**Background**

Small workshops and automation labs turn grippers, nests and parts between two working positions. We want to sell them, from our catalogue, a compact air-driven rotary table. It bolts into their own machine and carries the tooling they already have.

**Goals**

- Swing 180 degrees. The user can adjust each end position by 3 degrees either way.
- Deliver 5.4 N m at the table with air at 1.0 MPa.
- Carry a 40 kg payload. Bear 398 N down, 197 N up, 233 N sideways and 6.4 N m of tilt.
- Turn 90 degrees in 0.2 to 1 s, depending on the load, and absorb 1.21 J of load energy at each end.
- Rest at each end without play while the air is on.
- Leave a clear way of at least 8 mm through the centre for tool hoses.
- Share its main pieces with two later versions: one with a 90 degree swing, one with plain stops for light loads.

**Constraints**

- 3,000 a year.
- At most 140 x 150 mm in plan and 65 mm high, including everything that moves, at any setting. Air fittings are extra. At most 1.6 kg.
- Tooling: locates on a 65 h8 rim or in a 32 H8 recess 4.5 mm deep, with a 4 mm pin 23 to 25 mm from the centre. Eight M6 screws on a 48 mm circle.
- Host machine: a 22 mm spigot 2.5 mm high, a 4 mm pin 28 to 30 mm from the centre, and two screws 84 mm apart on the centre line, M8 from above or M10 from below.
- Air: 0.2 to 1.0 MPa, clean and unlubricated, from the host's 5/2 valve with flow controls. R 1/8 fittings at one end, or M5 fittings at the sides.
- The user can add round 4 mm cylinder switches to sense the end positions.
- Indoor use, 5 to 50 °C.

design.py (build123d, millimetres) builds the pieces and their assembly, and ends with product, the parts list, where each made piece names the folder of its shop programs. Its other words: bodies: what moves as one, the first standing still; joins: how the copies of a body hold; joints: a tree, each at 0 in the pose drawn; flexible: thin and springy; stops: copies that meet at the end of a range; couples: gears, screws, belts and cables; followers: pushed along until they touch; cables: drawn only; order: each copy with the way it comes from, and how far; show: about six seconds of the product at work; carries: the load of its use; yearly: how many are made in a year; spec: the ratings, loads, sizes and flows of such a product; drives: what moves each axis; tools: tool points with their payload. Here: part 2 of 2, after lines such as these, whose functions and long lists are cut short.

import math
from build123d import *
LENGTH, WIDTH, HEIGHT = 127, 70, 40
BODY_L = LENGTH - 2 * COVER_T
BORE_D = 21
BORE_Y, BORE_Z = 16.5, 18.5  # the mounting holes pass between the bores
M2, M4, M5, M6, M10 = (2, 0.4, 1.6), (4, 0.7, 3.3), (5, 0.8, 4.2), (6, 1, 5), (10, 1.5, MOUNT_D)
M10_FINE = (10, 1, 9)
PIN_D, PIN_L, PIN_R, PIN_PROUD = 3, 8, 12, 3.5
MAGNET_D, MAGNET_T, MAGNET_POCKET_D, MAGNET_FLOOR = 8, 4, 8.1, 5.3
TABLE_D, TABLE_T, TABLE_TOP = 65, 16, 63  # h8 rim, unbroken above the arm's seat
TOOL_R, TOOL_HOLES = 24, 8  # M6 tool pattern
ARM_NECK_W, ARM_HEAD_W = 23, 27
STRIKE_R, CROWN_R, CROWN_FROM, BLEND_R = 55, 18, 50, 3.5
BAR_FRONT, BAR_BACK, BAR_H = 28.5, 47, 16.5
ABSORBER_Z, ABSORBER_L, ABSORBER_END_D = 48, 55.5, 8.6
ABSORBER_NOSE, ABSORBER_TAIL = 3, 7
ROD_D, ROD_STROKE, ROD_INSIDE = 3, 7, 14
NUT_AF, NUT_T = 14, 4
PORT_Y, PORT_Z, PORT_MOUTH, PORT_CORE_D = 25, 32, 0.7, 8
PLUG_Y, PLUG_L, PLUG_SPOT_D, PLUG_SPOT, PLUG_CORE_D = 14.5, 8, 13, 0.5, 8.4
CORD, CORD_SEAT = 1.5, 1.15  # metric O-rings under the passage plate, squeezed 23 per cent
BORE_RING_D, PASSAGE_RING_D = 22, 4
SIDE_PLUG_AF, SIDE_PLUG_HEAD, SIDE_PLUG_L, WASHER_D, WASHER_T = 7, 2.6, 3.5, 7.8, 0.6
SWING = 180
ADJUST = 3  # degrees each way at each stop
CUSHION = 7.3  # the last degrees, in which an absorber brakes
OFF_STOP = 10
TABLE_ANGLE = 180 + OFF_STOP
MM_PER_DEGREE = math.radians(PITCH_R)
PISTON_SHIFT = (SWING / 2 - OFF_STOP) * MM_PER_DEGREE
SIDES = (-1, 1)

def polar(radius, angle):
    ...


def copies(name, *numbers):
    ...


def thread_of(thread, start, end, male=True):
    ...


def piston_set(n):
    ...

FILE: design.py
def piston_steps(n, name):
    """Piston 1 has its first end toward -x and its magnet toward -y; piston 2 is turned round.
    It goes into its bore without seals, and each end is then sealed from its own mouth of the bore."""
    way = 1 if n == 1 else -1
    ends = ((2 * n - 1, -way), (2 * n, way))
    bare = [{"put": [f"Rack piston-{n}"]}, {"put": [f"Magnet-{n}"], "from": [0, -way, 0], "travel": 10},
            *[{"put": [f"Wear ring-{end}"], "from": [out, 0, 0], "travel": 16} for end, out in ends]]
    return [{"group": name, "steps": bare}, {"put": [f"@{name}"], "from": [-way, 0, 0], "travel": 80},
            *[{"put": [f"{piece}-{end}"], "from": [out, 0, 0], "travel": 40} for end, out in ends for piece in ("Piston seal", "Seal retainer", "Snap ring")]]


UP, LEFT, RIGHT, FRONT, BACK = [0, 0, 1], [-1, 0, 0], [1, 0, 0], [0, -1, 0], [0, 1, 0]
ARM_WAY = [*polar(1, TABLE_ANGLE), 0]
MAIN_BEARING = "deep groove ball bearing 6906-2RS, 30 x 47 x 9, sealed and greased for life"
MAIN_BEARING_PARTS = ["Main bearing outer ring-1", "Main bearing inner ring-1", "Main bearing balls-1", *copies("Main bearing seal", 1, 2)]
ABSORBER = "hydraulic shock absorber M10x1, case 55.5 long, 7 mm stroke, 5.9 J, with return spring"
THRUST = math.pi / 4 * BORE_D**2  # N on one piston at 1 MPa, and on both together at 0.5 MPa
BRAKING = 390  # N at an absorber: 1.21 J and the drive's 0.69 J, over 7 mm at 70 per cent efficiency
RADIAL, TILT = 233, 6400  # N and N mm allowed on the table
PISTON_SPEED = 90 * MM_PER_DEGREE / 0.2  # mm/s at the fastest setting, 0.2 s for 90 degrees
TRAVEL = [-OFF_STOP * MM_PER_DEGREE, (SWING - OFF_STOP) * MM_PER_DEGREE]
SETTING = 360 * STRIKE_R * math.tan(math.radians(ADJUST)) / M10_FINE[1]  # degrees of an absorber's turning, each way
LOOSENED = 3 * 360
STOP_ENDS = [("left", -STRIKE_R, 1), ("right", STRIKE_R, 2)]


def stop_joints(end, x, n):
    """The absorber is screwed in or out once its nut is loosened; its rod slides in it."""
    # The ranges are those of the setting; for changing, absorber and nut screw right out to the rear
    line = {"at": [x, BAR_BACK, ABSORBER_Z], "axis": BACK}
    screw = {"type": "screw", **line, "pitch": M10_FINE[1], "holds_by": [f"Lock nut-{n}", "Absorber bar-1"]}
    return [
        {"name": f"{end} stop", "on": "frame", "moves": f"{end} absorber", **screw, "range": [-SETTING, SETTING], "after": {f"{end} lock": LOOSENED}},
        {"name": f"{end} lock", "on": f"{end} absorber", "moves": f"{end} nut", **screw, "range": [0, LOOSENED]},
        {"name": f"{end} rod", "type": "slide", "on": f"{end} absorber", "moves": f"{end} rod", **line, "range": [0, ROD_STROKE]}]


product = {
    "name": "Pneumatic rotary table with external shock absorbers",
    "yearly": 3000,
    "pieces": {
        "Body": {"folder": "body", "material": "aluminium 6063-T6", "finish": "anodised aluminium"},
        "Port cover": {"folder": "port_cover", "material": "aluminium A380", "finish": "nickel"},
        "Far cover": {"folder": "far_cover", "material": "aluminium A380", "finish": "nickel"},
        "Passage plate": {"folder": "passage_plate", "material": "aluminium 5052-H32", "finish": "aluminium"},
        "Passage seal": {"folder": "passage_seal", "material": "rubber NBR", "finish": "black rubber"},
        "Port gasket": {"folder": "port_gasket", "material": "rubber NBR", "finish": "black rubber"},
        "Rack piston": {"folder": "rack_piston", "material": "stainless steel 420", "finish": "stainless steel"},
        "Wear ring": {"folder": "wear_ring", "material": "acetal (POM)", "finish": "white plastic", "flexible": True},
        "Piston seal": {"folder": "piston_seal", "material": "rubber NBR", "finish": "black rubber"},
        "Seal retainer": {"folder": "seal_retainer", "material": "aluminium 6061-T6", "finish": "aluminium"},
        "Pinion": {"folder": "pinion", "material": "alloy steel 42CrMo4", "finish": "ground steel"},
        "Bearing retainer": {"folder": "bearing_retainer", "material": "aluminium 6061-T6", "finish": "anodised aluminium"},
        "Table": {"folder": "table", "material": "aluminium 6061-T6", "finish": "anodised aluminium"},
        "Stop arm": {"folder": "stop_arm", "material": "alloy steel 42CrMo4", "finish": "nickel"},
        "Absorber bar": {"folder": "absorber_bar", "material": "aluminium 6061-T6", "finish": "anodised aluminium", "threads": [
            {"male": False, "d": M10_FINE[0], "pitch": M10_FINE[1], "from": [s * STRIKE_R, BAR_FRONT, ABSORBER_Z - HEIGHT], "to": [s * STRIKE_R, BAR_BACK, ABSORBER_Z - HEIGHT]}
            for s in SIDES]},
        "Main bearing outer ring": {"bought": MAIN_BEARING, "material": "bearing steel", "finish": "ground steel", "grams": 24.5},
        "Main bearing inner ring": {"bought": MAIN_BEARING, "material": "bearing steel", "finish": "ground steel", "grams": 18},
        "Main bearing balls": {"bought": MAIN_BEARING, "material": "bearing steel", "finish": "ground steel", "grams": 7.5},
        "Main bearing seal": {"bought": MAIN_BEARING, "material": "rubber NBR", "finish": "black rubber", "grams": 0.5},
        "Lower bearing outer ring": {"bought": "BEARING 6801"},
        "Lower bearing inner ring": {"bought": "BEARING 6801"},
        "Absorber body": {"bought": ABSORBER, "material": "steel", "finish": "blackened steel", "grams": 23.8,
                          "threads": thread_of(M10_FINE, -ABSORBER_NOSE, ABSORBER_TAIL - ABSORBER_L)},
        "Absorber rod": {"bought": ABSORBER, "material": "steel", "finish": "chrome", "grams": 1.2},
        "Lock nut": {"bought": "thin hexagon nut M10x1, hexagon 14, 4 thick, steel", "material": "steel", "finish": "zinc steel", "grams": 2.8,
                     "threads": thread_of(M10_FINE, 0, NUT_T, male=False)},
        "Taper plug": {"bought": "taper screw plug DIN906 M10x1, steel, hexagon socket 5", "material": "mild steel S235", "finish": "nickel", "grams": 3.9,
                       "threads": thread_of(M10_FINE, 0, -PLUG_L)},
        "Side plug": {"bought": "miniature port plug M5x0.8, slotted hexagon 7, brass", "material": "brass", "finish": "nickel", "grams": 1.3,
                      "threads": thread_of(M5, 0, -SIDE_PLUG_L)},
        "Plug washer": {"bought": "sealing washer for M5 ports 5 x 7.8 x 0.6, NBR-coated stainless", "material": "stainless steel", "finish": "blackened steel", "grams": 0.1},
        "Plate gasket": {"bought": f"ORING {BORE_RING_D}x{CORD}", "material": "rubber NBR"},
        "Passage gasket": {"bought": f"ORING {PASSAGE_RING_D}x{CORD}", "material": "rubber NBR"},
        "Magnet": {"bought": f"MAGNET {MAGNET_D}x{MAGNET_T}"},
        "Snap ring": {"bought": "shaft circlip DIN 471 8 x 0.8, groove 7.6 x 0.9", "material": "spring steel", "finish": "blackened spring steel", "grams": 0.235, "flexible": True},
        "Parallel pin": {"bought": f"ISO2338 {PIN_D}x{PIN_L}"},
        "Plate screw": {"bought": "miniature cross-head pan screw No. 0, M2x6", "material": "steel", "finish": "nickel", "grams": 0.2, "threads": thread_of(M2, 0, -6)},
        "Retainer screw": {"bought": "low-head socket screw DIN 7984 M4x10", "material": "steel", "finish": "blackened steel", "grams": 1.5, "threads": thread_of(M4, 0, -10)},
        "Cover screw": {"bought": "ISO4762 M4x16", "finish": "stainless steel"},
        "Table screw": {"bought": "ISO4762 M5x16", "finish": "stainless steel"},
        "Arm screw": {"bought": "ISO4762 M5x35", "finish": "stainless steel"},
        "Bar screw": {"bought": "ISO4762 M6x16", "finish": "stainless steel"},
    },
    "bodies": {
        "frame": ["Body-1"],
        "table": ["Table-1", "Pinion-1", "Parallel pin-1", "Stop arm-1", *copies("Arm screw", 1, 2), *copies("Table screw", *range(1, 7)),
                  "Main bearing inner ring-1", "Main bearing balls-1", "Lower bearing inner ring-1"],
        "front piston": piston_set(1),
        "rear piston": piston_set(2),
        **{f"{end} {body}": [f"{piece}-{n}"] for end, _, n in STOP_ENDS
           for body, piece in (("absorber", "Absorber body"), ("nut", "Lock nut"), ("rod", "Absorber rod"))},
    },
    "joins": [
        ["Magnet-1", "Rack piston-1", "glue"], ["Magnet-2", "Rack piston-2", "glue"],
        ["Parallel pin-1", "Pinion-1", "press"], ["Main bearing inner ring-1", "Pinion-1", "press"],
        ["Lower bearing outer ring-1", "Body-1", "press"],
    ],
    # The swing is given as delivered; with both stops screwed out it is 186 degrees
    "joints": [
        {"name": "swing", "type": "hinge", "on": "frame", "moves": "table", "at": [0, 0, HEIGHT], "axis": UP, "range": [-OFF_STOP, SWING - OFF_STOP]},
        {"name": "front piston", "type": "slide", "on": "frame", "moves": "front piston", "at": [-PISTON_SHIFT, -BORE_Y, BORE_Z], "axis": RIGHT, "range": TRAVEL},
        {"name": "rear piston", "type": "slide", "on": "frame", "moves": "rear piston", "at": [PISTON_SHIFT, BORE_Y, BORE_Z], "axis": LEFT, "range": TRAVEL},
        *[joint for end in STOP_ENDS for joint in stop_joints(*end)],
    ],
    "stops": [
        {"joint": "swing", "at": -OFF_STOP, "between": ["Stop arm-1", "Absorber body-1"]},
        {"joint": "swing", "at": SWING - OFF_STOP, "between": ["Stop arm-1", "Absorber body-2"]},
    ],
    "couples": [
        {"follows": "front piston", "drive": "swing", "ratio": MM_PER_DEGREE, "between": ["Rack piston-1", "Pinion-1"]},
        {"follows": "rear piston", "drive": "swing", "ratio": MM_PER_DEGREE, "between": ["Rack piston-2", "Pinion-1"]},
    ],
    "followers": [
        {"joint": "left rod", "between": ["Absorber rod-1", "Stop arm-1"], "toward": -1},
        {"joint": "right rod", "between": ["Absorber rod-2", "Stop arm-1"], "toward": -1},
    ],
    # At 0.5 MPa the two pistons give 2 x 173 N x 8.8 mm = 3.05 N m, 2.7 N m after friction; at 1 MPa twice that.
    # One valve works both cylinders, and they drive the one axis, the swing; each is listed as a drive of its own
    "drives": [{"joint": joint, "by": ["Body-1", f"Rack piston-{n}"], "rated": round(THRUST / 2), "peak": round(THRUST), "speed": round(PISTON_SPEED), "brake": False}
               for n, joint in enumerate(("front piston", "rear piston"), 1)],
    # The payload is the allowed thrust. Its inertia sets the swing time, since the stops take 1.21 J: at most 0.24 kg m2 at 1 s
    # for 90 degrees (40 kg of compact steel has 0.17), 0.06 at 0.5 s and 0.01 at 0.2 s. The host's meter-out controls set it.
    "tools": [{"on": "Table-1", "at": [0, 0, TABLE_TOP], "payload_kg": 40}],
    # Supply: air at 0.2 to 1.0 MPa from the host's 5/2 valve, whose dump valve is the emergency stop. There is no electric rail.
    # Rear port: rear bore's near end and, by passage and channel, front bore's far end; the table turns anticlockwise.
    # Front port: front bore's near end and rear bore's far end; the table turns back.
    # The pistons' magnets work optional switches in the side grooves; these and their leads are sold apart.
    "cables": [],
    # Bores, piston seals, wear rings, gaskets and teeth get lithium grease NLGI 2, for life; the air needs no oil.
    # Retainer screws (1.2 N m), table screws (2 N m), bar and arm screws get thread locker, and the taper plugs sealant.
    # Each piston is slid flush with one end of the body and then the other, and takes its cups there heel first: no lip crosses the gear room.
    # Timing: flat-faced blades in the setting slots hold the front piston flush with the far end and the rear one flush with the port end,
    # slots upright; the pinion goes in with its pin toward the dimple in the body's top. The bar is pushed back against its screws.
    "order": [
        {"put": ["Body-1"]},
        {"put": ["Lower bearing outer ring-1", "Lower bearing inner ring-1"], "from": UP, "travel": 40},
        *piston_steps(1, "front piston"),
        *piston_steps(2, "rear piston"),
        {"group": "pinion", "steps": [
            {"put": ["Pinion-1"]},
            {"put": ["Parallel pin-1"], "from": UP, "travel": 10},
            {"put": MAIN_BEARING_PARTS, "from": UP, "travel": 15}]},
        {"put": ["@pinion"], "from": UP, "travel": 40},
        {"put": ["Bearing retainer-1"], "from": UP, "travel": 12},
        {"put": copies("Retainer screw", 1, 2, 3, 4), "from": UP, "travel": 16},
        {"put": ["Table-1"], "from": UP, "travel": 12},
        {"put": copies("Table screw", *range(1, 7)), "from": UP, "travel": 32},
        {"group": "far cover", "steps": [
            {"put": ["Far cover-1"]},
            {"put": ["Passage seal-1"], "from": RIGHT, "travel": 10},
            {"put": ["Passage plate-1"], "from": RIGHT, "travel": 10},
            {"put": copies("Plate screw", 1, 2), "from": RIGHT, "travel": 12}]},
        {"put": copies("Plate gasket", 1, 2) + copies("Passage gasket", 1, 2), "from": LEFT, "travel": 10},
        {"put": ["@far cover"], "from": LEFT, "travel": 15},
        {"put": copies("Cover screw", 1, 2, 3, 4), "from": LEFT, "travel": 25},
        {"group": "port cover", "steps": [
            {"put": ["Port cover-1"]},
            {"put": copies("Taper plug", 1, 2), "from": RIGHT, "travel": 12},
            {"put": ["Plug washer-1"], "from": FRONT, "travel": 8},
            {"put": ["Side plug-1"], "from": FRONT, "travel": 8},
            {"put": ["Plug washer-2"], "from": BACK, "travel": 8},
            {"put": ["Side plug-2"], "from": BACK, "travel": 8}]},
        {"put": copies("Port gasket", 1, 2), "from": RIGHT, "travel": 10},
        {"put": ["@port cover"], "from": RIGHT, "travel": 15},
        {"put": copies("Cover screw", 5, 6, 7, 8), "from": RIGHT, "travel": 25},
        {"put": ["Absorber bar-1"], "from": UP, "travel": 20},
        {"put": copies("Bar screw", 1, 2), "from": UP, "travel": 28},
        {"put": ["Stop arm-1"], "from": ARM_WAY, "travel": 40},
        {"put": copies("Arm screw", 1, 2), "from": ARM_WAY, "travel": 45},
        {"put": ["Absorber body-1", "Absorber rod-1"], "from": BACK, "travel": 45},
        {"put": ["Absorber body-2", "Absorber rod-2"], "from": BACK, "travel": 45},
        {"put": copies("Lock nut", 1, 2), "from": BACK, "travel": 26},
    ],
    "show": [
        {"move": {"swing": -OFF_STOP}, "seconds": 0.6},
        {"move": {"swing": SWING - OFF_STOP - CUSHION}, "seconds": 1.6},
        {"move": {"swing": SWING - OFF_STOP}, "seconds": 0.8},
        {"move": {"swing": CUSHION - OFF_STOP}, "seconds": 1.6},
        {"move": {"swing": -OFF_STOP}, "seconds": 0.8},
        {"move": {"swing": 0}, "seconds": 0.6},
    ],
    "carries": [{"on": ["Table-1"], "newtons": 398}],
    "spec": {
        "size": [LENGTH, None, TABLE_TOP],
        "grams": 1500,
        "mates": [["Port cover-1", "Rp1/8"], ["Port cover-1", "M5"], ["Table-1", f"PCD {2 * TOOL_R}"], ["Body-1", "M10"]],
        "flows": [{"of": "air", "bar": 10, "in": [LENGTH / 2 - 2, s * PORT_Y, PORT_Z], "out": [end * (BODY_L / 2 - 1), end * s * BORE_Y, BORE_Z], "bore": 1.2}
                  for s in SIDES for end in SIDES],
        "loads": [{"in": "Body-1", "bar": 10}, {"joint": "swing", "newton_metres": 5.4},
                  {"on": "Table-1", "newtons": RADIAL, "way": FRONT, "at": [0, 0, TABLE_TOP + TILT / RADIAL]},
                  {"on": "Table-1", "newtons": 197, "way": UP, "at": [0, 0, TABLE_TOP]},
                  {"on": "Absorber body-1", "newtons": BRAKING, "way": BACK, "at": [-STRIKE_R, ARM_HEAD_W / 2, ABSORBER_Z]},
                  {"on": "Stop arm-1", "newtons": BRAKING, "way": [*polar(1, TABLE_ANGLE + 90), 0], "at": [*polar(STRIKE_R, TABLE_ANGLE), ABSORBER_Z]}],
        "work": [{"drive": "front piston", "by": "fluid", "out": "swing", "travel": SWING, "newtons": 2700, "rated": THRUST}],
    },
}
